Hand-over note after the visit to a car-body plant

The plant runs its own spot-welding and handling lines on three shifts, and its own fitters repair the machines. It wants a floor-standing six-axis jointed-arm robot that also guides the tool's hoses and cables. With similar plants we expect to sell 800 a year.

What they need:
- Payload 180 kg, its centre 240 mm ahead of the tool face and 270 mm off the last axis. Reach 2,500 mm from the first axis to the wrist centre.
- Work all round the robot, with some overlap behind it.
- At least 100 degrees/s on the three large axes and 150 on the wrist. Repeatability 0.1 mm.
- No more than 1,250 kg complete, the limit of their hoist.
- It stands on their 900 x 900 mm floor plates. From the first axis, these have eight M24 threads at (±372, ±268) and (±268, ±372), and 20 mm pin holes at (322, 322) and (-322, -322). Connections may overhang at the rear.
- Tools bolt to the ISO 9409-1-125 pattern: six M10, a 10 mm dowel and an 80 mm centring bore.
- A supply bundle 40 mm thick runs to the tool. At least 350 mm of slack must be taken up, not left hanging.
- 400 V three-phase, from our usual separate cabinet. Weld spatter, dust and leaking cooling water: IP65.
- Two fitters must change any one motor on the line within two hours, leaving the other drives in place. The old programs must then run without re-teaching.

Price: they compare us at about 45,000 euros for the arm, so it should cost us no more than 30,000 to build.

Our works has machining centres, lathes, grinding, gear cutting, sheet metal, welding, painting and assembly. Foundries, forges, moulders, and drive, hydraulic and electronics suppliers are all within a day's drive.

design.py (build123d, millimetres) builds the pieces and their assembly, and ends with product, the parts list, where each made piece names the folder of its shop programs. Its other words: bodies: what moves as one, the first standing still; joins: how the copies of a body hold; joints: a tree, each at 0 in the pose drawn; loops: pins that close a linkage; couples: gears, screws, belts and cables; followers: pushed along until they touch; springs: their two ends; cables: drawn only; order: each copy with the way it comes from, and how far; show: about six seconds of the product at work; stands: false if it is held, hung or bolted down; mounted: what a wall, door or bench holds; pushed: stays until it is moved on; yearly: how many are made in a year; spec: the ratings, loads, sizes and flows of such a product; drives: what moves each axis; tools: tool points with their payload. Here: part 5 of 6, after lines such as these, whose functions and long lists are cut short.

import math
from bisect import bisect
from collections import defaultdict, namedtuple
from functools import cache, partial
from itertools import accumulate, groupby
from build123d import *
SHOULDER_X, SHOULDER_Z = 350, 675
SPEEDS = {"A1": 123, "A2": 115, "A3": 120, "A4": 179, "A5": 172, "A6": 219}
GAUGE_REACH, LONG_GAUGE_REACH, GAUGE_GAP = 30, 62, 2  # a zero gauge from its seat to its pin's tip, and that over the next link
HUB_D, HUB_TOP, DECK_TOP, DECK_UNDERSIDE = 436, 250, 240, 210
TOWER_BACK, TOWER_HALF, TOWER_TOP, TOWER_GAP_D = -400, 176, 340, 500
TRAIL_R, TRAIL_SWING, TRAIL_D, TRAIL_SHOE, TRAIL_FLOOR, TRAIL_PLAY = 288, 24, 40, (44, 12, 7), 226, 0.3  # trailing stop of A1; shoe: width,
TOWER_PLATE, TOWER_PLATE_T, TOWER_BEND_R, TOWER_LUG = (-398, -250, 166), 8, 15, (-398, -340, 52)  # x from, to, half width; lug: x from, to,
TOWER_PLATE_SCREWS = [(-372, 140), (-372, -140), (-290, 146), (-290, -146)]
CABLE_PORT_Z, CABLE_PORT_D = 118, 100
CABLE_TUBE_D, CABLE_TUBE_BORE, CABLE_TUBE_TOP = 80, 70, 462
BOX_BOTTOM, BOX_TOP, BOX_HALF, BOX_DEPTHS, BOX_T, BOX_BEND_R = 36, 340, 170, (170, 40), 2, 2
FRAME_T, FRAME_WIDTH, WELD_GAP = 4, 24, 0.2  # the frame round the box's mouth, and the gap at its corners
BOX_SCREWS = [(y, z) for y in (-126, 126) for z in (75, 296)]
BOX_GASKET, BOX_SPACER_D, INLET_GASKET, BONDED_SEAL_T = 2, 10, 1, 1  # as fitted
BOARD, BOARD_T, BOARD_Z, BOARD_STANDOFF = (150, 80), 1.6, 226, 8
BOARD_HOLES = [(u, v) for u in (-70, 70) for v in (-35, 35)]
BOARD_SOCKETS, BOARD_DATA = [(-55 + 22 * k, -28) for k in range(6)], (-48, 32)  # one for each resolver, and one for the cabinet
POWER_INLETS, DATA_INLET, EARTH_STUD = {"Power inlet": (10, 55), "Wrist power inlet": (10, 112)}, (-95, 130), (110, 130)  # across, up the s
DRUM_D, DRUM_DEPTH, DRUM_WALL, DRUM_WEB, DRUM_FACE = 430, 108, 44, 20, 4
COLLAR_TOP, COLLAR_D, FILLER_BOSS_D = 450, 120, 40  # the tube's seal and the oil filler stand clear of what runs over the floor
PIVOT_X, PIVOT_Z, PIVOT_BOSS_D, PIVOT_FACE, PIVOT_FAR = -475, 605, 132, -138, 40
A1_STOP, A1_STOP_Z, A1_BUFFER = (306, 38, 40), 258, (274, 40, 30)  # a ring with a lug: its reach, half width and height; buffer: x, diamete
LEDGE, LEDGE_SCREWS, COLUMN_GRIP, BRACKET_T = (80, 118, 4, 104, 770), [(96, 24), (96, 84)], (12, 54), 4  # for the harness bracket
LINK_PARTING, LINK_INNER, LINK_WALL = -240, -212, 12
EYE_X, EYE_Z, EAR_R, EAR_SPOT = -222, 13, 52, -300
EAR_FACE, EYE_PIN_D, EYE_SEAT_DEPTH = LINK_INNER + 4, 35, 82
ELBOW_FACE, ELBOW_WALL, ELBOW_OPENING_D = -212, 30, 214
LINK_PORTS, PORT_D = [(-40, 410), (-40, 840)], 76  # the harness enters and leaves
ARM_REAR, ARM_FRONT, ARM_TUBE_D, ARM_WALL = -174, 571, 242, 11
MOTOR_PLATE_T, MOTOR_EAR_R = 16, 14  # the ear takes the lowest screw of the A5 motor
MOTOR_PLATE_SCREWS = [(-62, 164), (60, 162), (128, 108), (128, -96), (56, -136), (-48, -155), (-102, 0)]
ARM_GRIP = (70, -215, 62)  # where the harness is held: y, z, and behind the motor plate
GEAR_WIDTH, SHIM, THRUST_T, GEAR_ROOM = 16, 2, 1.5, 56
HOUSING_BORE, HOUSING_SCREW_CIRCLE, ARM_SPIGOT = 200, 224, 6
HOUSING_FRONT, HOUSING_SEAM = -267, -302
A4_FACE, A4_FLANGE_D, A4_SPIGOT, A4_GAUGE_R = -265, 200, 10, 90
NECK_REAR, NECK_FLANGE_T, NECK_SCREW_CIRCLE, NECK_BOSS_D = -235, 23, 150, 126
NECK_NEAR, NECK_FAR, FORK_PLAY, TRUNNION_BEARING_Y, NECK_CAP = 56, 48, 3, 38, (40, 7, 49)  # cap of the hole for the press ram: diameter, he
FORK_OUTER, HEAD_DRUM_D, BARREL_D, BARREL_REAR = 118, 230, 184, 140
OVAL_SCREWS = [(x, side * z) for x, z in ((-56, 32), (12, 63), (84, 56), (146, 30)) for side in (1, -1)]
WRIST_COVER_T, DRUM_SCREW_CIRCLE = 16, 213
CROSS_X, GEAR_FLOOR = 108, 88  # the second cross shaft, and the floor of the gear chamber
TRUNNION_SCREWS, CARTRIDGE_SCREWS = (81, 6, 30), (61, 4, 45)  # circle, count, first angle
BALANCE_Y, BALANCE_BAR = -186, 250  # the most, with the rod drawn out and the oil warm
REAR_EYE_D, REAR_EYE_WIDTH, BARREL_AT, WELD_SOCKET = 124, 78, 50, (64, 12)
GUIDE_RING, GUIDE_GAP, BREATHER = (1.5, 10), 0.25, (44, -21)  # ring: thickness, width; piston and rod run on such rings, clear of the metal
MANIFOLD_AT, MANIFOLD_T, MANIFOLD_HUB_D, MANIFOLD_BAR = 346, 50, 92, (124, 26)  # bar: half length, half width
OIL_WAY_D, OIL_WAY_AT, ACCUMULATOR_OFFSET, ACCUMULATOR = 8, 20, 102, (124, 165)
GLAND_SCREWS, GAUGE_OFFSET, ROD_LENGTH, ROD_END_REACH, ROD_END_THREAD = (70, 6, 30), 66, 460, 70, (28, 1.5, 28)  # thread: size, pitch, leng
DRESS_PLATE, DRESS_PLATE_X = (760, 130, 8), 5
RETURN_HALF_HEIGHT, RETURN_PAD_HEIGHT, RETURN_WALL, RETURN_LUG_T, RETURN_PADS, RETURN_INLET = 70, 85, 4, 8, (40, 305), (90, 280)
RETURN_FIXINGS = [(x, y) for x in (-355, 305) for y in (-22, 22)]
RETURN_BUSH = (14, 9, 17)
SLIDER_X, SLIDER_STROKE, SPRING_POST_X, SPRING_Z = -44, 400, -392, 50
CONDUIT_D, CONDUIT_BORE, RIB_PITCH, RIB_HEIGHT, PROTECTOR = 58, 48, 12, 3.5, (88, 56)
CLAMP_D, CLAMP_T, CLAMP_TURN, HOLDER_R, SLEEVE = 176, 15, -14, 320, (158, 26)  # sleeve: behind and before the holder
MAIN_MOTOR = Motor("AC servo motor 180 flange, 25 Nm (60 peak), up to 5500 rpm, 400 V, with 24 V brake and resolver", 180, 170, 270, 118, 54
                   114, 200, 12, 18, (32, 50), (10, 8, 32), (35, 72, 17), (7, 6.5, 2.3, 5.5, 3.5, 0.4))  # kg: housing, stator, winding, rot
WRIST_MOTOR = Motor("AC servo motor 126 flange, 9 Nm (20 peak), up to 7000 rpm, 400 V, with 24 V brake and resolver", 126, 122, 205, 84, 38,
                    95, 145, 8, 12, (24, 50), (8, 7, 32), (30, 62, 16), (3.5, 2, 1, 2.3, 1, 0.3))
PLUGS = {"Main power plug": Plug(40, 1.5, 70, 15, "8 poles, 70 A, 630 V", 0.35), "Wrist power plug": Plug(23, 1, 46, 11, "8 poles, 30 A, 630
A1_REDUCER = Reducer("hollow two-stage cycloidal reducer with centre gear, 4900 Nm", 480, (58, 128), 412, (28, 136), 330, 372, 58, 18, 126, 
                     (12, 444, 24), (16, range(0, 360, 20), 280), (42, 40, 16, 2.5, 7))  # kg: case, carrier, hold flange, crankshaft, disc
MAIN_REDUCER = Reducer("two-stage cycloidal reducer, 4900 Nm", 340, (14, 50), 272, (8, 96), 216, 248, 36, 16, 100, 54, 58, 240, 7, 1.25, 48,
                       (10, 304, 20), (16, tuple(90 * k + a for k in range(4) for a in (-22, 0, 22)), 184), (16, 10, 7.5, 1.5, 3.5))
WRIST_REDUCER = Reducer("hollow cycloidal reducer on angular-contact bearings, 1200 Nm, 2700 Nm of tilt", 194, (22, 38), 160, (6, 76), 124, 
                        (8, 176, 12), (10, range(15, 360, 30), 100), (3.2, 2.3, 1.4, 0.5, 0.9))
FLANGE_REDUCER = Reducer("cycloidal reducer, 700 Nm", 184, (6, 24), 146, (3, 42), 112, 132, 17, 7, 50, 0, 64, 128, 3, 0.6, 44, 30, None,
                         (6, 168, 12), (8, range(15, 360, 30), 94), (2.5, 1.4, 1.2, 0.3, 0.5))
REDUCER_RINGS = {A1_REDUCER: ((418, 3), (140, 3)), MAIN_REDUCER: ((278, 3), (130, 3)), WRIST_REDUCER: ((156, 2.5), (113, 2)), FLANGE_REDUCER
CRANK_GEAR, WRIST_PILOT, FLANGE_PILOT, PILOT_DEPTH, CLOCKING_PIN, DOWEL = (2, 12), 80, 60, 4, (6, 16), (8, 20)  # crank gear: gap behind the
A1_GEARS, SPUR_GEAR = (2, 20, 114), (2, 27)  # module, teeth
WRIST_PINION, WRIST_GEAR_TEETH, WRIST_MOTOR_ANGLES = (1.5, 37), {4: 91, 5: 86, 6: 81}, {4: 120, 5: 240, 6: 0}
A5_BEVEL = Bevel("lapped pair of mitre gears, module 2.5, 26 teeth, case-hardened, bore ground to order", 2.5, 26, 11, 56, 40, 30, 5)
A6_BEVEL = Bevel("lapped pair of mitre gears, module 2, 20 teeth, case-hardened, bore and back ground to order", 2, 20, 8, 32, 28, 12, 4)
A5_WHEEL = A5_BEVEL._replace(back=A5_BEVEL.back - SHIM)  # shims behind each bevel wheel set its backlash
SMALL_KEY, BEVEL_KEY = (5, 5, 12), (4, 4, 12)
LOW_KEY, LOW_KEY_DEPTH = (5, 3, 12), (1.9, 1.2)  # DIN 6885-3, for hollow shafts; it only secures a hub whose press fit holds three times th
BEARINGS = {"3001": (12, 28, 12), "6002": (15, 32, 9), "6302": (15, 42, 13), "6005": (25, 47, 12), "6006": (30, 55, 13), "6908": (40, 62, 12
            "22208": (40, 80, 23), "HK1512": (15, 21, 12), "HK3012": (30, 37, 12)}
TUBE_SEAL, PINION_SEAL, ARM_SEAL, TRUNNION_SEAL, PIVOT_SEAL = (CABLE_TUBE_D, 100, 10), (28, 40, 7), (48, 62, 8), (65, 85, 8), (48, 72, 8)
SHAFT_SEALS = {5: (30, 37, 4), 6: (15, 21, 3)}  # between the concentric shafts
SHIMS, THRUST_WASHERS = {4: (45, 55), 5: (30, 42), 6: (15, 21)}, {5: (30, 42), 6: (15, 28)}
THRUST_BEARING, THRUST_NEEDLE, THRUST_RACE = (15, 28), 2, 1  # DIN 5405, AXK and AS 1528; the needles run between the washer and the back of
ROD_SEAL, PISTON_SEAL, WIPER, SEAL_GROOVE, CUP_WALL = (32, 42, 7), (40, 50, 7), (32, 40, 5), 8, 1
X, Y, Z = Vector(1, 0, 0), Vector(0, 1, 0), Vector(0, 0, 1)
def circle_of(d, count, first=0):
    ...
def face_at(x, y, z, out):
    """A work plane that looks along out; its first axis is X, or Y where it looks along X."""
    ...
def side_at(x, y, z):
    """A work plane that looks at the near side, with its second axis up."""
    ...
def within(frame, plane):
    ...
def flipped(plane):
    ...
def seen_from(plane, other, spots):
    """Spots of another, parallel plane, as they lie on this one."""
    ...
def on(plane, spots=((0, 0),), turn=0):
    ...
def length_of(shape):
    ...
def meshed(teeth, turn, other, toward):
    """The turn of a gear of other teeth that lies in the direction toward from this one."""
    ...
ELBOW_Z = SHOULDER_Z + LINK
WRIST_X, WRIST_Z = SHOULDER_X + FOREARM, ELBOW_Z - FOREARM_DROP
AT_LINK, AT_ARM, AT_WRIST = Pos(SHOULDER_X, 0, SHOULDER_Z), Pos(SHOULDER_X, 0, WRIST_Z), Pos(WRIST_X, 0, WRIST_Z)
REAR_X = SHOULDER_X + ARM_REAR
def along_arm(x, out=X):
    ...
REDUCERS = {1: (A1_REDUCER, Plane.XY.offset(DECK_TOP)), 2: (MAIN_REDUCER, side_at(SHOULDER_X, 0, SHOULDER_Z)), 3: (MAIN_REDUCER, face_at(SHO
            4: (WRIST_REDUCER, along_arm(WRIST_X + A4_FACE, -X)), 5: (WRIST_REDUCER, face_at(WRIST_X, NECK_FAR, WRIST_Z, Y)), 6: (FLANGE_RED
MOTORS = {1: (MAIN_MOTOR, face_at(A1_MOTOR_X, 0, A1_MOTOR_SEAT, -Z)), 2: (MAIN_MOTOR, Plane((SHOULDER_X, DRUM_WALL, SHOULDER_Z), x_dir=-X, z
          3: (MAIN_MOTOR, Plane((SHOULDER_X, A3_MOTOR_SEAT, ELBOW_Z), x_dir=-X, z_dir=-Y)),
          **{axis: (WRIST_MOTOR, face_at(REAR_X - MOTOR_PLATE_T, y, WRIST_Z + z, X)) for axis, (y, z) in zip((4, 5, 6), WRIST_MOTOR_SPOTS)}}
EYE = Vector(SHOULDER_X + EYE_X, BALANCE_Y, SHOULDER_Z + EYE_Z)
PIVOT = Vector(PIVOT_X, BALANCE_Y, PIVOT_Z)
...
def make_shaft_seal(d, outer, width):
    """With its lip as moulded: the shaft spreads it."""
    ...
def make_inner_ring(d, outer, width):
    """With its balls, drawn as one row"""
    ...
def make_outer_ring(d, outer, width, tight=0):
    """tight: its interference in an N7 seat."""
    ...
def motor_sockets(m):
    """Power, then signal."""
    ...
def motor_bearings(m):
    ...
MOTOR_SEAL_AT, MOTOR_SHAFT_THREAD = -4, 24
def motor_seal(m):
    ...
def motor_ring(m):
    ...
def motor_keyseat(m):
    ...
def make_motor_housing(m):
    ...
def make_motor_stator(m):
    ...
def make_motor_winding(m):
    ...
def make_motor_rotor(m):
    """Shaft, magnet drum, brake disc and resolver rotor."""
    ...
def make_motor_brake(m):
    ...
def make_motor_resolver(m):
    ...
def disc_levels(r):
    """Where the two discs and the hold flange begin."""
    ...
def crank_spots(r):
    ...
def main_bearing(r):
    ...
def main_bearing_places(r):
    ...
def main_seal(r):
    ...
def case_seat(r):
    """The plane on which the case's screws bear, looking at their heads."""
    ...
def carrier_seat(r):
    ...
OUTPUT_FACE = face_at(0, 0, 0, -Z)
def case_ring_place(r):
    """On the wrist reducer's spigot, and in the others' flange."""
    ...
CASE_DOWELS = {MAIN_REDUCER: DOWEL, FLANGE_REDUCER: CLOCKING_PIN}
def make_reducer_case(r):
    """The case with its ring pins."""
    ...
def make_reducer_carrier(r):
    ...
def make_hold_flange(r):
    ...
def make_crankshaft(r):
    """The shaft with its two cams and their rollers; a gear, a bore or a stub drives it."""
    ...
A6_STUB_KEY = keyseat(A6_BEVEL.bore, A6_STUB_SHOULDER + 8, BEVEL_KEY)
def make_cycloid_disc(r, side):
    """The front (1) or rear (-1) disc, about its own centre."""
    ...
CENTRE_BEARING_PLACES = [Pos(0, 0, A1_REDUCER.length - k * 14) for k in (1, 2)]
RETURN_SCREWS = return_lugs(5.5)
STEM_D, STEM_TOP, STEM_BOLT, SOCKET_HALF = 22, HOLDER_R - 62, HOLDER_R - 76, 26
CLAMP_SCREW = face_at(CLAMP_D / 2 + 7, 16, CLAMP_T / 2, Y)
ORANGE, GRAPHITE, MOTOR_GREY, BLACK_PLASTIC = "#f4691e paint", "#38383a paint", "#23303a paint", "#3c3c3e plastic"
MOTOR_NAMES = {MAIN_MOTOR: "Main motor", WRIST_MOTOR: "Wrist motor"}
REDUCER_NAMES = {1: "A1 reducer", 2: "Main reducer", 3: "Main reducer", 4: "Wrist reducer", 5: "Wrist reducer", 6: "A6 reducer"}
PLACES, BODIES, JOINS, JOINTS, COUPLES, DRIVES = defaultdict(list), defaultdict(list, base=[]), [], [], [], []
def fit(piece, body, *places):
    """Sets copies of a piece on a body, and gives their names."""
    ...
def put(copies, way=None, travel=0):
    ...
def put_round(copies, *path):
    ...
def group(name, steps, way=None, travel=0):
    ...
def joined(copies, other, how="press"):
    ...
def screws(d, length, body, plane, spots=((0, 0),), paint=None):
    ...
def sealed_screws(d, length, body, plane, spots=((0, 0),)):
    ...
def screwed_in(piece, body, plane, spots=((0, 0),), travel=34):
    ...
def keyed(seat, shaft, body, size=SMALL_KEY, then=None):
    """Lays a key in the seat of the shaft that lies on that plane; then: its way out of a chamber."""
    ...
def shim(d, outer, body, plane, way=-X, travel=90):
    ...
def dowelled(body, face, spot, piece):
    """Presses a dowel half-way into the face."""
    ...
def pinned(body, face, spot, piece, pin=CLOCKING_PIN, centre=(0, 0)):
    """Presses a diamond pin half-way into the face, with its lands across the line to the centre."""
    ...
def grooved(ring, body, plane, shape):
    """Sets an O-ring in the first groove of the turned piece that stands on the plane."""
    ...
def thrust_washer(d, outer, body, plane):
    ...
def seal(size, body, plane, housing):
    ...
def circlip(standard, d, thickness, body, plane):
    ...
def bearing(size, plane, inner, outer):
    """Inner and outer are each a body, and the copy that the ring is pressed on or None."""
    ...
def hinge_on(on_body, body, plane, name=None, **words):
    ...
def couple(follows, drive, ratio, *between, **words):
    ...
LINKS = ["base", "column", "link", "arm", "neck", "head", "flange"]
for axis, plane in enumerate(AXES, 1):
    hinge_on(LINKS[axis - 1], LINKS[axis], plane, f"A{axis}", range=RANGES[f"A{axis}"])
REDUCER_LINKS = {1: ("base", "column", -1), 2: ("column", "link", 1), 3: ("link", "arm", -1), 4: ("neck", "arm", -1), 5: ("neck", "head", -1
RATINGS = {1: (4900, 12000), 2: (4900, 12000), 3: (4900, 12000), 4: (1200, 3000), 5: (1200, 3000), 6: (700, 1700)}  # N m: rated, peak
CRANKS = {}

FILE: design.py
def reducer_unit(axis):
    """Sets a reducer's parts, with the joints and couples inside it."""
    (r, at), name, (carrier, case, way) = REDUCERS[axis], REDUCER_NAMES[axis], REDUCER_LINKS[axis]
    rings = [at.location * place for place in main_bearing_places(r)]
    copies = [*fit(f"{name} case", case, at), *fit(f"{name} carrier", carrier, at), *fit(f"{name} hold flange", carrier, at), *fit(f"{name} inner ring", carrier, *rings),
              *fit(f"{name} outer ring", case, *rings), *fit(f"{name} seal", case, at.offset(r.body[0])), *fit(f"{name} case O-ring", case, at.location * case_ring_place(r)),
              *fit(f"{name} carrier O-ring", carrier, at.location * ring_place(REDUCER_RINGS[r][1][1], OUTPUT_FACE))]
    CRANKS[axis] = []
    for k, place in enumerate(on(at, crank_spots(r)), 1):
        body, held_by = f"A{axis} crank {k}", carrier if r.gears or axis == 5 else case
        CRANKS[axis] += fit(f"{name} crankshaft", body, place)
        hinge_on(held_by, body, Plane(place))
    for side, which, z in zip((1, -1), ("front", "rear"), disc_levels(r)):
        body, middle = f"A{axis} {which} disc", at.location * Pos(side * r.throw, 0, z)
        copies += fit(f"{name} {which} disc", body, middle)
        hinge_on(f"A{axis} crank 1", body, Plane(middle * Pos(*crank_spots(r)[0])))
        couple(body, f"A{axis}", way * r.pins, copies[-1], copies[0 if case == LINKS[axis] else 1], unit=True)
    for k, crank in enumerate(CRANKS[axis], 1):
        couple(f"A{axis} crank {k}", f"A{axis} rear disc", (held_by == case) / r.pins - 1, crank, copies[-1], unit=True)
    return copies + CRANKS[axis]


def case_screws(axis, length, paint=None):
    r, at = REDUCERS[axis]
    return screws(r.case_screws[0], length, REDUCER_LINKS[axis][1], within(at.location, case_seat(r)), case_spots(r), paint)


def case_dowel(axis, piece):
    r, at = REDUCERS[axis]
    return pinned(REDUCER_LINKS[axis][1], flipped(at.offset(r.flange[1])), case_dowel_spot(r), piece, CASE_DOWELS[r])


def carrier_screws(axis, length, seat=None):
    r, at = REDUCERS[axis]
    return screws(r.carrier_screws[0], length, REDUCER_LINKS[axis][0], seat or within(at.location, carrier_seat(r)), carrier_spots(r))


MOTOR_LINKS = {1: "column", 2: "column", 3: "arm", 4: "arm", 5: "arm", 6: "arm"}
CENTRE_TURN = meshed(A1_REDUCER.gears[2], 0, A1_REDUCER.gears[1], 180)
SUN_TURN = meshed(MAIN_REDUCER.gears[2], 0, MAIN_REDUCER.gears[1], 180)
ROTOR_TURNS = {1: -meshed(A1_GEARS[2], CENTRE_TURN, A1_GEARS[1], 180), 2: SUN_TURN - 180, 3: 180 - SUN_TURN,
               **{axis: meshed(WRIST_GEAR_TEETH[axis], 0, WRIST_PINION[1], angle) for axis, angle in WRIST_MOTOR_ANGLES.items()}}


def motor_steps(axis, screw_length, screw_seat, travel=170):
    """The motor with its pinion, the centre screw that bears so deep in that, and its four screws."""
    (m, at), link, body = MOTORS[axis], MOTOR_LINKS[axis], f"A{axis} rotor"
    name, shaft = MOTOR_NAMES[m], Plane(at.location * Rot(0, 0, ROTOR_TURNS[axis]))
    rings = [at.location * place for place in motor_bearings(m)]
    unit = [*fit(f"{name} stator", link, at), *fit(f"{name} rotor", body, shaft), *[fit(f"{name} {part}", link, at)[0] for part in ("housing", "winding", "brake", "resolver")],
            *fit(f"{name} inner ring", body, *rings), *fit(f"{name} outer ring", link, *rings), *fit(f"{name} seal", link, at.offset(MOTOR_SEAL_AT)),
            *fit(f"{name} O-ring", link, ring_place(motor_ring(m)[1], at))]
    hinge_on(link, body, at)
    DRIVES.append({"joint": f"A{axis}", "by": unit[:2], "rated": RATINGS[axis][0], "peak": RATINGS[axis][1], "speed": SPEEDS[f"A{axis}"], "brake": True,
                   **({"with": f"A{axis - 1}"} if axis > 4 else {})})  # the A6 motor turns with A4 as well
    bench = [put(unit), keyed(motor_keyseat(m), shaft, body, m.key), put(fit(f"A{axis} pinion", body, shaft.offset(PINION_AT)), at.z_dir, m.shaft[1] + 2)]
    centre = 8, screw_length, body, shaft.offset(PINION_AT + screw_seat)
    bench += sealed_screws(*centre) if axis == 3 else [screws(*centre)]  # the A3 motor stands in the dry hollow of the arm
    return [*group(f"A{axis} motor", bench, -at.z_dir, travel),
            screws(m.screw, 35 if m is MAIN_MOTOR else 25, link, flipped(at.offset(-m.flange_t)), motor_spots(m))]


def plug_places(axis):
    m, at = MOTORS[axis]
    return [within(at.location, socket) for socket in motor_sockets(m)]


def base_steps():
    board = BOX_PLANE.location * Pos(0, BOARD_Z)
    plate, inside = PLATE_PLANE.offset(BOX_T), flipped(PLATE_PLANE)
    box = [put(fit("Connection box", "base", BOX_PLANE)), put(joined(fit("Box frame", "base", RIM_PLANE.offset(-FRAME_T)), "Connection box-1", "weld"), plate.z_dir, 10),
           put(fit("Box grommet", "base", *on(BOX_PLANE.offset(BOX_T), [(0, CABLE_PORT_Z)])), -X, 14),
           put(joined(fit("Standoff", "base", *on(Plane(board), BOARD_HOLES)), "Connection box-1"), X, 12)]
    lid = [put(fit("Connector plate", "base", PLATE_PLANE)), put(fit("Inlet gasket", "base", *on(plate, POWER_INLETS.values())), plate.z_dir, 10),
           *[put(fit(name, "base", *on(plate.offset(INLET_GASKET), [spot])), plate.z_dir, 26) for name, spot in POWER_INLETS.items()],
           *sealed_screws(4, 12, "base", plate.offset(INLET_GASKET + 4), INLET_SCREWS), screwed_in("Nut M4", "base", inside, seen_from(inside, plate, INLET_SCREWS)),
           put(fit("Data inlet", "base", *on(plate, [DATA_INLET])), plate.z_dir, 18), screwed_in("Data inlet nut", "base", inside, seen_from(inside, plate, [DATA_INLET])),
           *sealed_screws(8, 25, "base", inside, seen_from(inside, plate, [EARTH_STUD])), screwed_in("Nut M8", "base", plate, [EARTH_STUD])]
    return [put(fit("Base frame", "base", Location())),
            put(joined(fit("Cable tube", "base", Pos(0, 0, DECK_UNDERSIDE)), "Base frame-1"), Z, 50),
            screwed_in("Taper plug", "base", A1_DRAIN),
            put(fit("Trailing stop", "trailing stop", Pos(-TRAIL_R, 0, TOWER_TOP - TRAIL_SHOE[1])), Z, 110),
            put(fit("Tower plate", "base", Pos(0, 0, TOWER_TOP)), Z, 20), screws(6, 16, "base", Plane.XY.offset(TOWER_TOP + TOWER_PLATE_T), TOWER_PLATE_SCREWS),
            *group("connection box", box, -X, 40), screws(8, 16, "base", BOX_PLANE.offset(BOX_T), BOX_SCREWS),
            put(fit("Resolver board", "base", board * Pos(0, 0, BOARD_STANDOFF)), -X, 130), screwed_in("Board screw", "base", Plane(board).offset(BOARD_STANDOFF + BOARD_T), BOARD_HOLES),
            put(joined(fit("Box gasket", "base", RIM_PLANE), "Box frame-1", "glue"), plate.z_dir, 10), put(fit("Box spacer", "base", *on(RIM_PLANE, PLATE_SCREWS)), plate.z_dir, 10),
            *group("connector plate", lid, plate.z_dir, 40), *sealed_screws(5, 10, "base", plate, PLATE_SCREWS)]


def column_steps():
    r, at = REDUCERS[1]
    rings = [at.location * place for place in CENTRE_BEARING_PLACES]
    centre = [*fit("Centre gear", "centre gear", at.location * Rot(0, 0, CENTRE_TURN)), *fit("Centre inner ring", "centre gear", *rings), *fit("Centre outer ring", "base", *rings)]
    hinge_on("column", "centre gear", at.offset(r.length))
    ring = Pos(0, 0, A1_STOP_Z)
    bench = [put(fit("Column", "column", Location())), put(reducer_unit(1) + centre, -Z, 50), put(fit("A1 stop", "column", ring), -Z, 70), case_screws(1, 120)]
    couple("centre gear", "A1 crank 1", -r.gears[2] / r.gears[1] - 1 / r.pins, centre[0], CRANKS[1][0], unit=True)
    couple("A1 rotor", "centre gear", A1_GEARS[2] / A1_GEARS[1], "A1 pinion-1", centre[0])
    return [*group("column", bench, Z, 220), carrier_screws(1, 55, face_at(0, 0, DECK_UNDERSIDE, -Z)),
            put(seal(TUBE_SEAL, "column", face_at(0, 0, COLLAR_TOP, -Z), "Column-1"), Z, 420),
            *[screwed_in("A1 buffer", "column", within(ring, seat)) for seat in A1_BUFFER_SEATS],
            screwed_in("Oil plug", "column", Plane.XY.offset(COLLAR_TOP), [COLUMN_PLUG]),
            *[screwed_in("Long zero gauge", "column", seat, travel=LONG_GAUGE_REACH + 4) for seat in (A1_GAUGE, A2_GAUGE)],
            *[screwed_in("Stop buffer", "column", seat) for seat in A2_BUFFERS],
            *motor_steps(1, 45, 72, 420)]


def link_steps():
    bench = [put(fit("Link arm", "link", AT_LINK)), case_dowel(2, "Link arm-1"), put(reducer_unit(2), Y, 70), case_screws(2, 45, ORANGE),
             screwed_in("Oil plug", "link", within(AT_LINK, side_at(0, -141, 0)), LINK_PLUGS),
             screwed_in("Long zero gauge", "link", within(AT_LINK, A3_GAUGE), travel=LONG_GAUGE_REACH + 4)]
    couple("A2 rotor", "A2 crank 1", -MAIN_REDUCER.gears[2] / MAIN_REDUCER.gears[1], "A2 pinion-1", CRANKS[2][0])
    return [*group("link arm", bench, -Y, 220), carrier_screws(2, 50, face_at(SHOULDER_X, DRUM_WALL - 17, SHOULDER_Z, Y)), *motor_steps(2, 130, 155)]


def wrist_line_steps():
    """The three shafts in the arm, each with its gear, and the motor plate."""
    bodies, steps = {4: "A4 crank 1", 5: "A5 shaft", 6: "A6 shaft"}, []
    rear, front = REAR_X + GEAR_ROOM, SHAFT_STARTS[5] + length_of(MIDDLE_SHAFT)
    for axis, name, line in ((4, "Outer shaft", "outer"), (5, "Middle shaft", "middle"), (6, "Inner shaft", "inner")):
        at, body, level = along_arm(SHAFT_STARTS[axis]), bodies[axis], REAR_X + WRIST_LEVELS[axis]
        if axis == 4:
            steps += [put(seal(ARM_SEAL, "arm", along_arm(rear + 22, -X), "Arm-1"), -X, 90), put(bearing("6909", along_arm(rear), (body, "Outer shaft-1"), ("arm", "Arm-1")), -X, 80)]
        if axis == 5:
            steps += [put(bearing("HK3012", along_arm(rear), (bodies[4], None), (bodies[4], "Outer shaft-1")), -X, 80),
                      put(seal(SHAFT_SEALS[5], bodies[4], along_arm(rear - 1, -X), "Outer shaft-1"), -X, 80)]
        if axis == 6:
            steps.append(put(bearing("HK1512", along_arm(SHAFT_STARTS[5] + NEEDLE_SEAT, -X), (bodies[5], None), (bodies[5], "Middle shaft-1")), -X, 100))
        steps.append(put(fit(name, body, at), X, 930))
        if axis == 6:
            steps += [put(bearing("HK1512", along_arm(front - NEEDLE_SEAT), (bodies[5], None), (bodies[5], "Middle shaft-1")), X, 100),
                      put(seal(SHAFT_SEALS[6], bodies[5], along_arm(front - 4), "Middle shaft-1"), X, 50)]
        ahead = along_arm(level + GEAR_WIDTH)
        steps += [shim(*SHIMS[axis], body, ahead) if axis == 4 else put(thrust_washer(*THRUST_WASHERS[axis], body, ahead), -X, 90),
                  keyed(SHAFT_KEYS[line][0], at, body, SMALL_KEY if axis == 6 else LOW_KEY, -X * 70), put(joined(fit(f"A{axis} gear", body, along_arm(level)), f"{name}-1"), -X, 70)]
        couple(f"A{axis} rotor", body, WRIST_GEAR_TEETH[axis] / WRIST_PINION[1], f"A{axis} pinion-1", f"A{axis} gear-1")
        if axis > 4:
            hinge_on("arm", body, along_arm(rear, -X))
    plate, seat, (first, second) = along_arm(REAR_X - MOTOR_PLATE_T), along_arm(REAR_X, -X), from_behind(PLATE_DOWELS)
    bench = [put(fit("Motor plate", "arm", plate)), put(bearing("6002", along_arm(SHAFT_STARTS[6]), (bodies[6], "Inner shaft-1"), ("arm", "Motor plate-1")), X, 12),
             screwed_in("Oil plug", "arm", flipped(plate), from_behind([PLATE_PLUG]))]
    return [*steps, shim(*SHIMS[6], bodies[6], along_arm(REAR_X)),
            dowelled("arm", seat, first, "Arm-1"), pinned("arm", seat, second, "Arm-1", DOWEL, first),
            *group("motor plate", bench, -X, 20), put(fit("Arm bracket", "arm", ARM_BRACKET), -X, 20),
            screws(8, 30, "arm", ARM_BRACKET, [spot for spot in from_behind(MOTOR_PLATE_SCREWS) if spot not in ARM_BRACKET_SCREWS]), screws(8, 35, "arm", ARM_BRACKET.offset(BRACKET_T), ARM_BRACKET_SCREWS)]


def arm_steps():
    pinion_seat = face_at(SHOULDER_X, A3_BEARING_Y, ELBOW_Z, Y)
    bench = [put(fit("Arm", "arm", AT_ARM)), put(seal(PINION_SEAL, "arm", flipped(pinion_seat.offset(A3_SEAL_AT)), "Arm-1"), -Y, 110),
             put(bearing("6005", pinion_seat, ("A3 rotor", None), ("arm", "Arm-1")), -Y, 100), put(circlip(472, 47, 1.75, "arm", pinion_seat.offset(-1.75)), -Y, 100),
             case_dowel(3, "Arm-1"), put(reducer_unit(3), -Y, 80), case_screws(3, 45, ORANGE), *motor_steps(3, 130, 156, 290),
             *[screwed_in("Stop buffer", "arm", within(AT_ARM, seat)) for seat in A3_BUFFERS], *[screwed_in("Taper plug", "arm", within(AT_ARM, port)) for port in (*ELBOW_PLUGS, CHAMBER_DRAIN)],
             *wrist_line_steps(),
             *[step for axis in (4, 5, 6) for step in motor_steps(axis, 40, WRIST_PINION_LENGTH)],
             pinned("arm", along_arm(SHOULDER_X + ARM_FRONT), HOUSING_DOWEL, "Arm-1", DOWEL)]
    r = MAIN_REDUCER
    couple("A3 rotor", "A3 crank 1", r.gears[2] / r.gears[1] + 1 / r.pins, "A3 pinion-1", CRANKS[3][0])
    return [*group("arm", bench, Y, 60), carrier_screws(3, 55, side_at(SHOULDER_X, ELBOW_FACE - ELBOW_WALL, ELBOW_Z))]

def cross_shaft_steps(k, sleeve, x, pattern):
    """A cross shaft in its sleeve, with its bevel wheel."""
    body, at, copy = f"cross shaft {k}", side_at(WRIST_X + x, 0, WRIST_Z), f"Cross shaft-{k}"
    shaft = at.offset(CROSS_SHAFT_Y)
    hinge_on("head", body, at.offset(GEAR_FLOOR))
    inner, outer = (bearing("6302", at.offset(y), (body, copy), ("head", f"{sleeve}-1")) for y in (CARTRIDGE_Y, GEAR_FLOOR + CARTRIDGE_FLANGE - BEARINGS["6302"][2]))
    ring = [put(grooved("Trunnion O-ring", "head", at.offset(CARTRIDGE_Y), TRUNNION), Y, 44)] if sleeve == "Trunnion" else []
    bench = [put(fit(sleeve, "head", at.offset(CARTRIDGE_Y))), *ring, put(inner, Y, 16), put(fit("Cross shaft", body, shaft), -Y, 90), put(outer, -Y, 38),
             *[shim(*SHIMS[6], body, at.offset(y), Y, 26) for y in range(CARTRIDGE_Y - SHIM, A6_BEVEL.back - 1, -SHIM)],
             keyed(SHAFT_KEYS["cross"][0], shaft, body, BEVEL_KEY), put(joined(fit("A6 bevel wheel", body, at), copy), Y, 22), keyed(SHAFT_KEYS["cross"][1], shaft, body)]
    flange = at.offset(GEAR_FLOOR + CARTRIDGE_FLANGE)
    washer = flange.offset(length_of(SPUR_BLANK))
    return [*group(body, bench, -Y, 110), screws(5, 16, "head", flange, circle_of(*pattern)), put(joined(fit("Spur gear", body, flange), copy), -Y, 34),
            put(fit("Gear washer", body, washer), -Y, 10), screws(5, 16, body, washer.offset(length_of(GEAR_WASHER)))]


def wrist_steps():
    centre, tube_at, shaft_at = along_arm(WRIST_X, -X), along_arm(WRIST_TUBE_X), along_arm(WRIST_SHAFT_X)
    far, near, five, six = face_at(WRIST_X, 0, WRIST_Z, Y), side_at(WRIST_X, 0, WRIST_Z), "A5 shaft", "A6 shaft"
    rear, front = (along_arm(WRIST_X + x) for x in NECK_BEARINGS)
    tubes = [put(fit("Wrist tube", five, tube_at)),
             put(bearing("HK1512", shaft_at.offset(WRIST_SHAFT.outside[0][1] + 4), (five, None), (five, "Wrist tube-1")), -X, 92), put(bearing("HK1512", along_arm(FRONT_NEEDLE_X), (five, None), (five, "Wrist tube-1")), X, 40),
             put(fit("Wrist shaft", six, shaft_at), -X, 240), put(bearing("6908", rear, (five, "Wrist tube-1"), ("neck", None)), X, 210),
             put(circlip(471, 40, 1.75, five, rear.offset(BEARINGS["6908"][2] + 0.05)), X, 200),
             put(bearing("6006", front, (five, "Wrist tube-1"), ("neck", None)), X, 60), keyed(SHAFT_KEYS["tube"][0], tube_at, five, LOW_KEY),
             put(fit("Thrust race", five, tube_at.offset(length_of(WRIST_TUBE))), X, 26), put(fit("Thrust needles", six, along_arm(WRIST_X - A6_BEVEL.back - THRUST_NEEDLE)), X, 24),
             keyed(SHAFT_KEYS["shaft"][0], shaft_at, six, BEVEL_KEY)]
    stub, crank = far.offset(A5_BEVEL.back - A5_STUB.outside[0][1]), "A5 crank 1"
    tilt = [put(fit("A5 stub", crank, stub)), shim(*SHIMS[5], crank, far.offset(A5_WHEEL.back), -Y, 30), keyed(SHAFT_KEYS["stub"][0], stub, crank), put(reducer_unit(5), Y, 80),
            put(joined(fit("A5 bevel wheel", crank, far), "A5 stub-1"), -Y, 30)]
    joined(["A5 stub-1"], CRANKS[5][0])
    idler = side_at(WRIST_X + CROSS_X / 2, 0, WRIST_Z)
    teeth = idler.offset(GEAR_FLOOR + CARTRIDGE_FLANGE + SPUR_HUB)
    hinge_on("head", "idler", teeth)
    wheel = [put(fit("Idler", "idler", teeth)), put(bearing("3001", teeth.offset(1), ("head", None), ("idler", "Idler-1")), -Y, 16)]
    nose = REDUCERS[6][1]
    flange = [put(fit("Tool flange", "flange", flipped(nose))), pinned("flange", nose, clocking_spot(FLANGE_REDUCER), "Tool flange-1")]
    roll = [put(reducer_unit(6)), *group("tool flange", flange, X, 14), carrier_screws(6, 50), keyed(A6_STUB_KEY, nose, "A6 crank 1", BEVEL_KEY)]
    output, joint = along_arm(WRIST_X + A4_FACE), along_arm(WRIST_X + NECK_REAR)
    disc = [put(fit("A4 flange", "neck", output)), pinned("neck", flipped(output), clocking_spot(WRIST_REDUCER), "A4 flange-1"), pinned("neck", joint, NECK_DOWEL, "A4 flange-1"),
            put(grooved("Neck O-ring", "neck", output, A4_FLANGE), X, 12), screwed_in("Zero gauge", "neck", joint, [(A4_GAUGE_R, 0)])]
    housing = [put(fit("Wrist housing", "arm", AT_WRIST)), put(reducer_unit(4), -X, 170), case_screws(4, 30), *group("A4 flange", disc, X, 14), carrier_screws(4, 80),
               screwed_in("Oil plug", "arm", within(AT_WRIST, face_at(HOUSING_PLUG_X, 0, 1 - ARM_TUBE_D / 2, -Z)))]
    wall = along_arm(WRIST_X + HOUSING_REAR + ARM_SPIGOT)
    bulkhead = [put(fit("Bulkhead", "arm", wall)), put(grooved("Bulkhead O-ring", "arm", wall, BULKHEAD), -X, 12),
                put(seal(ARM_SEAL, "arm", wall.offset(BULKHEAD.inside[0][1]), "Bulkhead-1"), X, 14)]
    drum, oval = far.offset(FORK_OUTER), near.offset(FORK_OUTER)
    # The two bevel pinions are laid in from the side, and pressed on by a ram through the neck's nose.
    bench = [put(fit("Neck", "neck", AT_WRIST)), *group("wrist tube", tubes, -X, 230), put(circlip(472, 62, 2, "neck", rear.offset(-2)), -X, 60),
             put_round(joined(fit("A5 bevel pinion", five, centre), "Wrist tube-1"), X * 43, Y * 90), put_round(joined(fit("A6 bevel pinion", six, centre), "Wrist shaft-1"), X * 20, Y * 80),
             put(joined(fit("Neck cap", "neck", along_arm(WRIST_X + NECK_CAP[2])), "Neck-1"), X, 20),
             put(bearing("6813", near.offset(TRUNNION_BEARING_Y), ("head", None), ("neck", "Neck-1")), -Y, 22), put(seal(TRUNNION_SEAL, "neck", flipped(near.offset(NECK_NEAR)), "Neck-1"), -Y, 12),
             *[screwed_in("A5 buffer", "neck", within(AT_WRIST, seat)) for seat in A5_BUFFER_SEATS]]
    steps = [*group("A4 reducer", [*housing, *group("bulkhead", bulkhead, -X, 30)], X, 260), screws(10, 180, "arm", along_arm(WRIST_X + HOUSING_FRONT), HOUSING_SCREWS, ORANGE),
             *group("neck", bench, X, 70),
             *[put_round(screws(10, 40, "neck", joint.offset(NECK_FLANGE_T), [spot for spot in NECK_SCREWS if spot[1] * side > 0], ORANGE)["put"], X * 42, Z * side * 120) for side in (1, -1)],
             put(fit("Head", "head", AT_WRIST), X, 220), pinned("neck", far.offset(NECK_FAR), clocking_spot(WRIST_REDUCER), "Neck-1"),
             *group("A5 reducer", tilt, Y, 100), case_screws(5, 30), carrier_screws(5, 80),
             put(fit("Drum cover", "head", drum), Y, 20), screws(5, 20, "head", drum.offset(WRIST_COVER_T - 6), DRUM_SCREWS, ORANGE), screwed_in("Oil plug", "head", drum.offset(WRIST_COVER_T - 0.5)),
             screwed_in("Zero gauge", "head", within(AT_WRIST, A5_GAUGE)),
             *cross_shaft_steps(1, "Trunnion", 0, TRUNNION_SCREWS), *cross_shaft_steps(2, "Cartridge", CROSS_X, CARTRIDGE_SCREWS),
             put(joined(fit("Idler pin", "head", idler.offset(GEAR_FLOOR - IDLER_SEAT[1])), "Head-1"), -Y, 60), *group("idler", wheel, -Y, 30),
             put(circlip(471, 12, 1, "head", teeth.offset(13)), -Y, 14),
             put(fit("Side cover", "head", oval), -Y, 20), screws(5, 20, "head", oval.offset(WRIST_COVER_T - 6), OVAL_SCREWS, ORANGE),
             *[screwed_in("Head plug", "head", within(AT_WRIST, port)) for port in (*A6_PLUGS, *SIDE_PLUGS)], case_dowel(6, "Head-1"),
             *group("A6 reducer", [*roll, put(joined(fit("A6 bevel pinion", "A6 crank 1", along_arm(WRIST_X + CROSS_X)), CRANKS[6][0]), -X, 24)], X, 70), case_screws(6, 25, ORANGE)]
    couple(five, crank, -1, "A5 bevel pinion-1", "A5 bevel wheel-1")
    couple("cross shaft 2", "A6 crank 1", 1, "A6 bevel wheel-2", "A6 bevel pinion-2")
    couple("idler", "cross shaft 2", -1, "Idler-1", "Spur gear-2")
    couple("cross shaft 1", "idler", -1, "Spur gear-1", "Idler-1")
    couple(six, "cross shaft 1", -1, "A6 bevel pinion-1", "A6 bevel wheel-1")
    return steps


def counterbalance_steps():
    along, manifold = BALANCE.z_dir, BALANCE.offset(MANIFOLD_AT)
    eye = Plane(PIVOT + Y * REAR_EYE_WIDTH / 2, x_dir=along, z_dir=-Y)
    gland, rod = manifold.offset(MANIFOLD_T - GLAND.outside[0][1]), BALANCE.offset(BALANCE_LENGTH - ROD_END_REACH - ROD_LENGTH)
    piston = rod.offset(PISTON.inside[-1][1] - length_of(PISTON))
    hinge_on("column", "cylinder", face_at(*PIVOT, Y), "cylinder pivot")
    JOINTS.append({"name": "piston", "type": "slide", "on": "cylinder", "moves": "rod", "at": gland.origin, "axis": along})
    (_, groove, _), (_, recess, recess_width) = PISTON.grooves[0], PISTON.recesses[0]
    head = [put(fit("Piston", "rod", piston)), put(fit("Piston O-ring", "rod", piston.offset(recess + recess_width / 2)), along, 10),
            put(fit("Piston seal", "rod", piston.offset(groove)), -along, 20), put(fit("Piston guide ring", "rod", piston.offset(PISTON.grooves[1][1])), along, 16)]
    plunger = [put(fit("Piston rod", "rod", rod)), *group("piston head", head, -along, 14), screws(16, 30, "rod", flipped(piston.offset(PISTON.inside[0][1])))]
    guide = [put(fit("Gland", "cylinder", gland)), put(fit("Gland O-ring", "cylinder", gland.offset(GLAND.grooves[0][1] + 2)), -along, 16),
             put(fit("Rod seal", "cylinder", flipped(gland.offset(GLAND.recesses[0][1] + SEAL_GROOVE))), along, 36), put(fit("Rod guide ring", "cylinder", gland.offset(GLAND.recesses[1][1])), -along, 28),
             put(joined(fit("Wiper", "cylinder", gland.offset(GLAND.inside[0][1])), "Gland-1"), along, 10)]
    width, ear, spot = BEARINGS["22208"][2], face_at(EYE.X, EAR_FACE, EYE.Z, Y), side_at(EYE.X, EAR_SPOT, EYE.Z)
    bench = [put(fit("Cylinder barrel", "cylinder", BALANCE.offset(BARREL_AT))), put(joined(fit("Rear eye", "cylinder", eye), "Cylinder barrel-1", "weld"), -along, 20),
             put(joined(fit("Manifold", "cylinder", manifold), "Cylinder barrel-1", "weld"), along, 16),
             put(bearing("22208", eye.offset(PIVOT_BEARING_AT), ("column", None), ("cylinder", "Rear eye-1")), -Y, 54), put(circlip(472, 80, 2.5, "cylinder", eye.offset(PIVOT_BEARING_AT + width)), -Y, 30),
             put(seal(PIVOT_SEAL, "cylinder", flipped(eye.offset(PIVOT_SEAL[2] + 1)), "Rear eye-1"), Y, 12),  # its lip looks out: it keeps dirt out and lets old grease pass
             screwed_in("Breather", "cylinder", flipped(eye), [(BREATHER[0], -BREATHER[1])]), screwed_in("Grease nipple", "cylinder", within(eye.location, GREASE_PORT)),
             *group("piston", plunger, along, 350), *group("gland", guide, along, 180), screws(8, 35, "cylinder", gland.offset(46), circle_of(*GLAND_SCREWS)),
             put(joined(fit("Rod boot", "cylinder", manifold.offset(MANIFOLD_T + 4)), "Gland-1"), along, 150),
             put(joined(fit("Boot clamp", "cylinder", manifold.offset(MANIFOLD_T + 8)), "Rod boot-1", "clamp"), along, 150),
             put(joined(fit("Nose clamp", "cylinder", manifold.offset(MANIFOLD_T + BOOT_LENGTH - 6)), "Rod boot-1", "clamp"), along, 50),
             put(fit("Rod end", "rod", BALANCE.offset(BALANCE_LENGTH)) + fit("Rod end ball", "link", BALANCE.offset(BALANCE_LENGTH)), along, 40),
             *[put(fit("Accumulator", "cylinder", place) + fit("Diaphragm", "cylinder", place), -along, 16) for place in on(flipped(manifold), [(ACCUMULATOR_OFFSET, 0), (-ACCUMULATOR_OFFSET, 0)])],
             *[screwed_in(piece, "cylinder", within(manifold.location, port)) for piece, port in (("Pressure gauge", GAUGE_PORT), ("Filling valve", FILLING_PORT), *[("Manifold plug", end) for end in MANIFOLD_ENDS])],
             put(fit("Pivot spacer", "column", PIVOT_SIDE.offset(-PIVOT_FACE)), Y, 40), put(fit("Eye spacer", "link", ear), -Y, 20)]
    return [*group("counterbalance", bench, Z, 300),
            put(fit("Pivot pin", "column", PIVOT_SIDE.offset(width / 2 - BALANCE_Y - PIVOT_PIN.outside[0][1])), -Y, 160), screws(12, 130, "column", face_at(PIVOT_X, PIVOT_FAR - 0.5, PIVOT_Z, Y)),
            put(joined(fit("End cap", "cylinder", eye.offset(REAR_EYE_WIDTH - 10)), "Rear eye-1"), -Y, 14),
            put_round(fit("Eye pin", "link", ear.offset(EYE_GAP + ROD_END_WIDTH - EYE_PIN.outside[0][1])), Y * 122, Z * 300),
            put(fit("Eye washer", "link", spot), -Y, 40), screws(12, 35, "link", spot.offset(EYE_WASHER[2]), paint=ORANGE)]


COLUMN_BRACKET, ARM_BRACKET = Plane.XY.offset(LEDGE[4]), along_arm(REAR_X - MOTOR_PLATE_T, -X)
GRIPS = [Plane((*COLUMN_GRIP, LEDGE[4] + BRACKET_T)), Plane((REAR_X - MOTOR_PLATE_T - ARM_GRIP[2], ARM_GRIP[0], WRIST_Z + ARM_GRIP[1] + BRACKET_T))]
PORTS = [face_at(SHOULDER_X + x, LINK_INNER, SHOULDER_Z + z, Y) for x, z in LINK_PORTS]


def harness_steps():
    """What holds the harness, its plugs, and the covers."""
    steps = [put(fit("Column bracket", "column", COLUMN_BRACKET), Z, 80), screws(8, 16, "column", COLUMN_BRACKET.offset(BRACKET_T), LEDGE_SCREWS),
             put(fit("Bracket grommet", "column", GRIPS[0]) + fit("Bracket grommet", "arm", GRIPS[1]), Z, 14), put(fit("Port grommet", "link", *PORTS), Y, 22)]
    for axis in MOTORS:
        places = plug_places(axis)
        steps.append(put([fit(plug, MOTOR_LINKS[axis], place)[0] for plug, place in zip(MOTORS[axis][0].plugs, places)], places[0].z_dir, 16))
    for cover in (within(AT_LINK, SHOULDER_COVER), within(AT_LINK, ELBOW_COVER)):
        steps += [put(fit("Joint cover", "link", cover), cover.z_dir, 30), screws(5, 12, "link", cover.offset(COVER_SEAT), COVER_SCREWS, ORANGE)]
    return steps


def dress_pack_steps():
    up, rings = DRESS.z_dir, [conduit_ring(run) for run in PROTECTOR_RUNS]
    JOINTS.append({"name": "hose return", "type": "slide", "on": "arm", "moves": "slider", "at": RETURN.from_local_coords((SLIDER_X, 0, 0)), "axis": RETURN.x_dir,
                   "range": (0, SLIDER_STROKE), "after": {"A5": 100}})
    pack = [*fit("Upper shell", "arm", RETURN), *fit("Box outlet", "arm", OUTLET), *fit("Box inlet", "arm", INLET), *fit("Slider", "slider", RETURN.location * Pos(SLIDER_X, 0)),
            *fit("Return spring", "arm", *[RETURN.location * Pos(SPRING_POST_X + 14, 0, side * SPRING_Z) for side in (1, -1)]),
            *fit("Conduit", "slider", RETURN), *fit("Protector", "slider", *rings[:3])]
    end = [*fit("Conduit end", "flange", HOLDER), *fit("Protector", "flange", rings[3]), *fit("Ball sleeve", "flange", HOLDER), *fit("Conduit holder", "flange", HOLDER)]
    feet, (head, nut) = RETURN.offset(-RETURN_PAD_HEIGHT), (within(HOLDER.location, face_at(side * SOCKET_HALF, STEM_BOLT - HOLDER_R, 0, X * side)) for side in (1, -1))
    return [put(fit("Dress plate", "arm", DRESS), up, 20), screws(10, 25, "arm", DRESS.offset(DRESS_PLATE[2]), DRESS_SCREWS),
            put(fit("Lower shell", "arm", RETURN) + fit("Box bush", "arm", *on(feet, RETURN_FIXINGS)), up, 30), screws(8, 25, "arm", feet.offset(RETURN_BUSH[2]), RETURN_FIXINGS),
            put(joined(fit("Flange clamp", "flange", CLAMP), "Tool flange-1", "clamp"), X, 24), screws(6, 30, "flange", within(CLAMP.location, CLAMP_SCREW)),
            put(pack, up, 100), screws(4, 16, "arm", RETURN.offset(RETURN_LUG_T), RETURN_SCREWS), put(end, HOLDER.y_dir, 100),
            screws(6, 60, "flange", head), screwed_in("Lock nut M6", "flange", nut)]


ORDER = [*base_steps(), *column_steps(), *link_steps(), *arm_steps(), *wrist_steps(), *counterbalance_steps(), *harness_steps(), *dress_pack_steps()]
hinge_on("base", "trailing stop", Plane.XY.offset(TOWER_TOP), range=(-TRAIL_SWING, TRAIL_SWING))

# ================================================================ cables
SIGNAL_D, HOSE_D = PLUGS["Signal plug"].lead, 52
POWER_SLOTS, SIGNAL_SLOTS = circle_of(26, 3) + circle_of(26, 3, 60), circle_of(42, 6, 30)  # the leads, side by side in the harness


def stop(body, at, way):
    return body, Vector(at), Vector(way).normalized()


def through(body, plane, *levels, way=1):
    return [stop(body, plane.offset(z).origin, plane.z_dir * way) for z in levels]


def beside(stops, slot):
    """One lead's way along the harness, without twist."""
    across, last, points = Y, stops[0][2], []
    for body, at, way in stops:
        if last.cross(way).length > 1e-6:
            across = across.rotate(Axis((0, 0, 0), last.cross(way)), last.get_angle(way))
        points.append((body, at + across * slot[0] + way.cross(across) * slot[1], way))
        last = way
    return points


def cable(d, points, finish="black rubber"):
    return {"d": d, "finish": finish, "through": [list(point) for point in points]}


# The harness twists in the tube of A1 and in the well, loops over A2, climbs inside the link arm, and hangs in a loop under A3.
TO_WELL = [stop("base", (TOWER_BACK - 10, 0, CABLE_PORT_Z), X), stop("base", (-80, 0, CABLE_PORT_Z), X), stop("base", (0, 0, DECK_UNDERSIDE - 10), Z), stop("column", (0, 0, CABLE_TUBE_TOP + 15), Z)]
TO_GRIP = [*TO_WELL, *through("column", GRIPS[0], -110, 20)]
# The loops are 940 and 1,050 long, as the far ends of A2 and A3 need.
A2_LOOP = [*through("column", GRIPS[0], 20), stop("column", (22, 30, 1120), (0.15, -0.15, 1)), stop("link", (125, -55, 1320), (0.8, -0.6, 0)), stop("link", (235, -105, 1180), (0.4, -0.2, -1)),
           *through("link", PORTS[0], 20, way=-1)]
A3_LOOP = [*through("link", PORTS[1], 20), stop("link", (308, -95, 1390), (0, 0.25, -1)), stop("link", (298, -62, 1210), (-0.1, 0.2, -1)), stop("link", (215, 20, 1085), (-0.75, 0.65, 0)),
           stop("link", (118, 66, 1230), (-0.2, 0.1, 1)), *through("arm", GRIPS[1], -20)]
TO_ARM = [*TO_GRIP, *A2_LOOP[1:], *through("link", PORTS[0], -20, way=-1), stop("link", (310, -300, 1165), Z), stop("link", (310, -300, 1435), Z), *through("link", PORTS[1], -20),
          *A3_LOOP, *through("arm", GRIPS[1], 15)]
TAILS = {1: [], 2: [stop("column", (40, 150, 870), (0.4, 1, 0)), stop("column", (100, 265, 770), (0.4, 0.6, -1))],
         3: [stop("arm", (110, 230, 1694), (0, 1, 0.5)), stop("arm", (130, 365, 1779), (0.5, 0.7, 0.7))],
         4: [stop("arm", (50, 200, 1694), (-0.2, 1, 0.8)), stop("arm", (30, 235, 1804), Z), stop("arm", (-5, 165, 1884), (-0.4, -1, 0))],
         5: [stop("arm", (40, 140, 1654), (-0.8, 0.5, 0.5))], 6: [stop("arm", (30, 200, 1654), (-0.6, 1, 0.4)), stop("arm", (-20, 285, 1724), Z)]}


def motor_lead(axis, socket):
    """Power and brake (socket 0) from the inlet, or resolver and thermistor (socket 1) from the board."""
    link, plug, size = MOTOR_LINKS[axis], plug_places(axis)[socket], PLUGS[MOTORS[axis][0].plugs[socket]]
    if socket:
        u, v = BOARD_SOCKETS[axis - 1]
        first = [stop("base", BOX_PLANE.from_local_coords((u, BOARD_Z + v, BOARD_STANDOFF + BOARD_T + 8)), -X), stop("base", BOX_PLANE.from_local_coords((0.7 * u, BOARD_Z + v - 38, 50)), -Z)]
    else:
        u, v = list(POWER_INLETS.values())[axis > 3]
        first = [stop("base", PLATE_PLANE.from_local_coords((u + 30 * ((axis - 1) % 3 - 1), v, -22)), -PLATE_PLANE.z_dir)]
    trunk = beside({1: TO_WELL, 2: TO_GRIP}.get(axis, TO_ARM), (POWER_SLOTS, SIGNAL_SLOTS)[socket][axis - 1])
    tail = [(body, at + X * 12 * socket, way) for body, at, way in TAILS[axis]] or [stop(link, plug.offset(size.length + 54).origin - Z * 50, Z)]
    return cable(size.lead, [*first, *trunk, *tail, *through(link, plug, size.length + 12, 24, way=-1)])


def in_return_box(body, x, y, way):
    return stop(body, RETURN.from_local_coords((x, y, 0)), RETURN.x_dir * way[0] + RETURN.y_dir * way[1])


# Supply rails, all from the cabinet, which holds the drives, the brake outputs and the two-channel stop circuit that cuts them:
#   400 V three-phase from one servo drive for each motor: 21 A, 50 peak (A1 to A3) and 10 A, 22 peak (A4 to A6), on 4 x 4 and 4 x 1.5 mm2,
#   from the power inlet to the M40 plugs (70 A), and from the wrist power inlet (40 A) to the M23 plugs (30 A);
#   24 V, 1.2 A for each brake, from that drive's brake output, on a screened pair in the same lead; the brakes close without it;
#   24 V, 0.5 A for the resolver board, with its data pairs, from the data inlet to J7; the board makes 5 V and 3.3 V;
#   excitation, sine, cosine and thermistor of each motor on four screened pairs, from J1 to J6 to its signal plug;
#   protective earth, 10 mm2, from the earth stud to the base frame, on faces left bare, and on in each power lead.
CABLES = [*[motor_lead(axis, socket) for axis in MOTORS for socket in (0, 1)], cable(HOSE_D, A2_LOOP, "#222224 plastic"), cable(HOSE_D, A3_LOOP, "#222224 plastic"),
          cable(SIGNAL_D, [stop("base", PLATE_PLANE.from_local_coords((*DATA_INLET, -12)), -PLATE_PLANE.z_dir), stop("base", BOX_PLANE.from_local_coords((-84, 205, 58)), Z),
                           stop("base", BOX_PLANE.from_local_coords((BOARD_DATA[0], BOARD_Z + BOARD_DATA[1], BOARD_STANDOFF + BOARD_T + 8)), X)]),
          cable(SIGNAL_D, [stop("base", PLATE_PLANE.from_local_coords((*EARTH_STUD, -8)), -PLATE_PLANE.z_dir), stop("base", BOX_PLANE.from_local_coords((*BOX_SCREWS[2], BOX_T + 8)), X)], "green plastic"),
          # the tool's supply bundle, through the return box and the conduit
          cable(CONDUIT_BORE - 2, [*through("arm", INLET, 40, -10, way=-1), in_return_box("arm", -220, RETURN_INLET[1] - 10, (-1, -0.2)), in_return_box("arm", -335, RETURN_INLET[1] / 2, (0, -1)),
                                   in_return_box("arm", -195, 0, (1, 0)), *[through("slider", conduit_ring(run), 0)[0] for run in (0, 494, *PROTECTOR_RUNS[:3])],
                                   *through("flange", conduit_ring(PROTECTOR_RUNS[3]), 0), *through("flange", HOLDER, -SLEEVE[0], SLEEVE[1])], "#222224 plastic")]


def copies(piece, part):
    return [place * part for place in PLACES[piece]]


if __name__ == "__main__":
    assembly = Compound(children=[
        *copies("Base frame", make_base_frame()),  # Base frame
        *copies("Column", make_column()),  # Column
        *copies("Link arm", make_link_arm()),  # Link arm
        *copies("Neck", make_neck()),  # Neck
        *copies("A4 flange", make_a4_flange()),  # A4 flange
        *copies("Head", make_head()),  # Head
        *copies("Arm", make_arm()),  # Arm
        *copies("Motor plate", make_motor_plate()),  # Motor plate
        *copies("Wrist housing", make_wrist_housing()),  # Wrist housing
        *copies("Side cover", make_side_cover()),  # Side cover
        *copies("Drum cover", make_drum_cover()),  # Drum cover
        *copies("Bulkhead", make_bulkhead()),  # Bulkhead
        *copies("A1 pinion", make_a1_pinion()),  # A1 pinion
        *copies("A2 pinion", make_a2_pinion()),  # A2 pinion
        *copies("A3 pinion", make_a3_pinion()),  # A3 pinion
        *copies("A4 pinion", make_a4_pinion()),  # A4 pinion
        *copies("A5 pinion", make_a5_pinion()),  # A5 pinion
        *copies("A6 pinion", make_a6_pinion()),  # A6 pinion
        *copies("A4 gear", make_a4_gear()),  # A4 gear
        *copies("A5 gear", make_a5_gear()),  # A5 gear
        *copies("A6 gear", make_a6_gear()),  # A6 gear
        *copies("Spur gear", make_spur_gear()),  # Spur gear
        *copies("Gear washer", make_gear_washer()),  # Gear washer
        *copies("Idler", make_idler()),  # Idler
        *copies("Middle shaft", make_middle_shaft()),  # Middle shaft
        *copies("Inner shaft", make_inner_shaft()),  # Inner shaft
        *copies("Wrist shaft", make_wrist_shaft()),  # Wrist shaft
        *copies("Outer shaft", make_outer_shaft()),  # Outer shaft
        *copies("Wrist tube", make_wrist_tube()),  # Wrist tube
        *copies("A5 stub", make_a5_stub()),  # A5 stub
        *copies("Cross shaft", make_cross_shaft()),  # Cross shaft
        *copies("Pivot pin", make_pivot_pin()),  # Pivot pin

        *copies("Trailing stop", make_trailing_stop()),  # Trailing stop
        *copies("Tool flange", make_tool_flange()),  # Tool flange
        *copies("Eye pin", make_eye_pin()),  # Eye pin
        *copies("Piston rod", make_piston_rod()),  # Piston rod
        *copies("Trunnion", make_trunnion()),  # Trunnion
        *copies("Cartridge", make_cartridge()),  # Cartridge
        *copies("Idler pin", make_idler_pin()),  # Idler pin
        *copies("Piston", make_piston()),  # Piston
        *copies("Gland", make_gland()),  # Gland
        *copies("Pivot spacer", make_pivot_spacer()),  # Pivot spacer
        *copies("Eye spacer", make_eye_spacer()),  # Eye spacer
        *copies("Cable tube", make_cable_tube()),  # Cable tube
        *copies("A1 stop", make_a1_stop()),  # A1 stop
        *copies("Rear eye", make_rear_eye()),  # Rear eye
        *copies("Cylinder barrel", make_cylinder_barrel()),  # Cylinder barrel
        *copies("Manifold", make_manifold()),  # Manifold
        *copies("Tower plate", make_tower_plate()),  # Tower plate
        *copies("Connection box", make_connection_box()),  # Connection box
        *copies("Box frame", make_box_frame()),  # Box frame
        *copies("Connector plate", make_connector_plate()),  # Connector plate
        *copies("Column bracket", make_column_bracket()),  # Column bracket
        *copies("Arm bracket", make_arm_bracket()),  # Arm bracket
        *copies("Dress plate", make_dress_plate()),  # Dress plate
        *copies("Joint cover", make_joint_cover()),  # Joint cover
        *copies("Resolver board", make_resolver_board()),  # Resolver board
        *copies("Main motor housing", make_motor_housing(MAIN_MOTOR)),  # Main motor housing
        *copies("Main motor stator", make_motor_stator(MAIN_MOTOR)),  # Main motor stator
        *copies("Main motor winding", make_motor_winding(MAIN_MOTOR)),  # Main motor winding
        *copies("Main motor rotor", make_motor_rotor(MAIN_MOTOR)),  # Main motor rotor
        *copies("Main motor brake", make_motor_brake(MAIN_MOTOR)),  # Main motor brake
        *copies("Main motor resolver", make_motor_resolver(MAIN_MOTOR)),  # Main motor resolver
        *copies("Main motor inner ring", make_inner_ring(*MAIN_MOTOR.bearing)),  # Main motor inner ring
        *copies("Main motor outer ring", make_outer_ring(*MAIN_MOTOR.bearing)),  # Main motor outer ring
        *copies("Main motor seal", make_shaft_seal(*motor_seal(MAIN_MOTOR))),  # Main motor seal
        *copies("Main motor O-ring", make_o_ring(*motor_ring(MAIN_MOTOR))),  # Main motor O-ring
        *copies("Wrist motor housing", make_motor_housing(WRIST_MOTOR)),  # Wrist motor housing
        *copies("Wrist motor stator", make_motor_stator(WRIST_MOTOR)),  # Wrist motor stator
        *copies("Wrist motor winding", make_motor_winding(WRIST_MOTOR)),  # Wrist motor winding
        *copies("Wrist motor rotor", make_motor_rotor(WRIST_MOTOR)),  # Wrist motor rotor
        *copies("Wrist motor brake", make_motor_brake(WRIST_MOTOR)),  # Wrist motor brake
        *copies("Wrist motor resolver", make_motor_resolver(WRIST_MOTOR)),  # Wrist motor resolver
        *copies("Wrist motor inner ring", make_inner_ring(*WRIST_MOTOR.bearing)),  # Wrist motor inner ring
        *copies("Wrist motor outer ring", make_outer_ring(*WRIST_MOTOR.bearing)),  # Wrist motor outer ring
        *copies("Wrist motor seal", make_shaft_seal(*motor_seal(WRIST_MOTOR))),  # Wrist motor seal
        *copies("Wrist motor O-ring", make_o_ring(*motor_ring(WRIST_MOTOR))),  # Wrist motor O-ring
        *copies("A1 reducer case", make_reducer_case(A1_REDUCER)),  # A1 reducer case
        *copies("A1 reducer carrier", make_reducer_carrier(A1_REDUCER)),  # A1 reducer carrier
        *copies("A1 reducer hold flange", make_hold_flange(A1_REDUCER)),  # A1 reducer hold flange
        *copies("A1 reducer crankshaft", make_crankshaft(A1_REDUCER)),  # A1 reducer crankshaft
        *copies("A1 reducer front disc", make_cycloid_disc(A1_REDUCER, 1)),  # A1 reducer front disc
        *copies("A1 reducer rear disc", make_cycloid_disc(A1_REDUCER, -1)),  # A1 reducer rear disc
        *copies("A1 reducer inner ring", make_inner_ring(*main_bearing(A1_REDUCER))),  # A1 reducer inner ring
        *copies("A1 reducer outer ring", make_outer_ring(*main_bearing(A1_REDUCER))),  # A1 reducer outer ring
        *copies("A1 reducer seal", make_shaft_seal(*main_seal(A1_REDUCER))),  # A1 reducer seal
        *copies("A1 reducer case O-ring", make_o_ring(*REDUCER_RINGS[A1_REDUCER][0])),  # A1 reducer case O-ring
        *copies("A1 reducer carrier O-ring", make_o_ring(*REDUCER_RINGS[A1_REDUCER][1])),  # A1 reducer carrier O-ring
        *copies("Main reducer case", make_reducer_case(MAIN_REDUCER)),  # Main reducer case
        *copies("Main reducer carrier", make_reducer_carrier(MAIN_REDUCER)),  # Main reducer carrier
        *copies("Main reducer hold flange", make_hold_flange(MAIN_REDUCER)),  # Main reducer hold flange
        *copies("Main reducer crankshaft", make_crankshaft(MAIN_REDUCER)),  # Main reducer crankshaft
        *copies("Main reducer front disc", make_cycloid_disc(MAIN_REDUCER, 1)),  # Main reducer front disc
        *copies("Main reducer rear disc", make_cycloid_disc(MAIN_REDUCER, -1)),  # Main reducer rear disc
        *copies("Main reducer inner ring", make_inner_ring(*main_bearing(MAIN_REDUCER))),  # Main reducer inner ring
        *copies("Main reducer outer ring", make_outer_ring(*main_bearing(MAIN_REDUCER))),  # Main reducer outer ring
        *copies("Main reducer seal", make_shaft_seal(*main_seal(MAIN_REDUCER))),  # Main reducer seal
        *copies("Main reducer case O-ring", make_o_ring(*REDUCER_RINGS[MAIN_REDUCER][0])),  # Main reducer case O-ring
        *copies("Main reducer carrier O-ring", make_o_ring(*REDUCER_RINGS[MAIN_REDUCER][1])),  # Main reducer carrier O-ring
        *copies("Wrist reducer case", make_reducer_case(WRIST_REDUCER)),  # Wrist reducer case
        *copies("Wrist reducer carrier", make_reducer_carrier(WRIST_REDUCER)),  # Wrist reducer carrier
        *copies("Wrist reducer hold flange", make_hold_flange(WRIST_REDUCER)),  # Wrist reducer hold flange
        *copies("Wrist reducer crankshaft", make_crankshaft(WRIST_REDUCER)),  # Wrist reducer crankshaft
        *copies("Wrist reducer front disc", make_cycloid_disc(WRIST_REDUCER, 1)),  # Wrist reducer front disc
        *copies("Wrist reducer rear disc", make_cycloid_disc(WRIST_REDUCER, -1)),  # Wrist reducer rear disc
        *copies("Wrist reducer inner ring", make_inner_ring(*main_bearing(WRIST_REDUCER))),  # Wrist reducer inner ring
        *copies("Wrist reducer outer ring", make_outer_ring(*main_bearing(WRIST_REDUCER))),  # Wrist reducer outer ring
        *copies("Wrist reducer seal", make_shaft_seal(*main_seal(WRIST_REDUCER))),  # Wrist reducer seal
        *copies("Wrist reducer case O-ring", make_o_ring(*REDUCER_RINGS[WRIST_REDUCER][0])),  # Wrist reducer case O-ring
        *copies("Wrist reducer carrier O-ring", make_o_ring(*REDUCER_RINGS[WRIST_REDUCER][1])),  # Wrist reducer carrier O-ring
        *copies("A6 reducer case", make_reducer_case(FLANGE_REDUCER)),  # A6 reducer case
        *copies("A6 reducer carrier", make_reducer_carrier(FLANGE_REDUCER)),  # A6 reducer carrier
        *copies("A6 reducer hold flange", make_hold_flange(FLANGE_REDUCER)),  # A6 reducer hold flange
        *copies("A6 reducer crankshaft", make_crankshaft(FLANGE_REDUCER)),  # A6 reducer crankshaft
        *copies("A6 reducer front disc", make_cycloid_disc(FLANGE_REDUCER, 1)),  # A6 reducer front disc
        *copies("A6 reducer rear disc", make_cycloid_disc(FLANGE_REDUCER, -1)),  # A6 reducer rear disc
        *copies("A6 reducer inner ring", make_inner_ring(*main_bearing(FLANGE_REDUCER))),  # A6 reducer inner ring
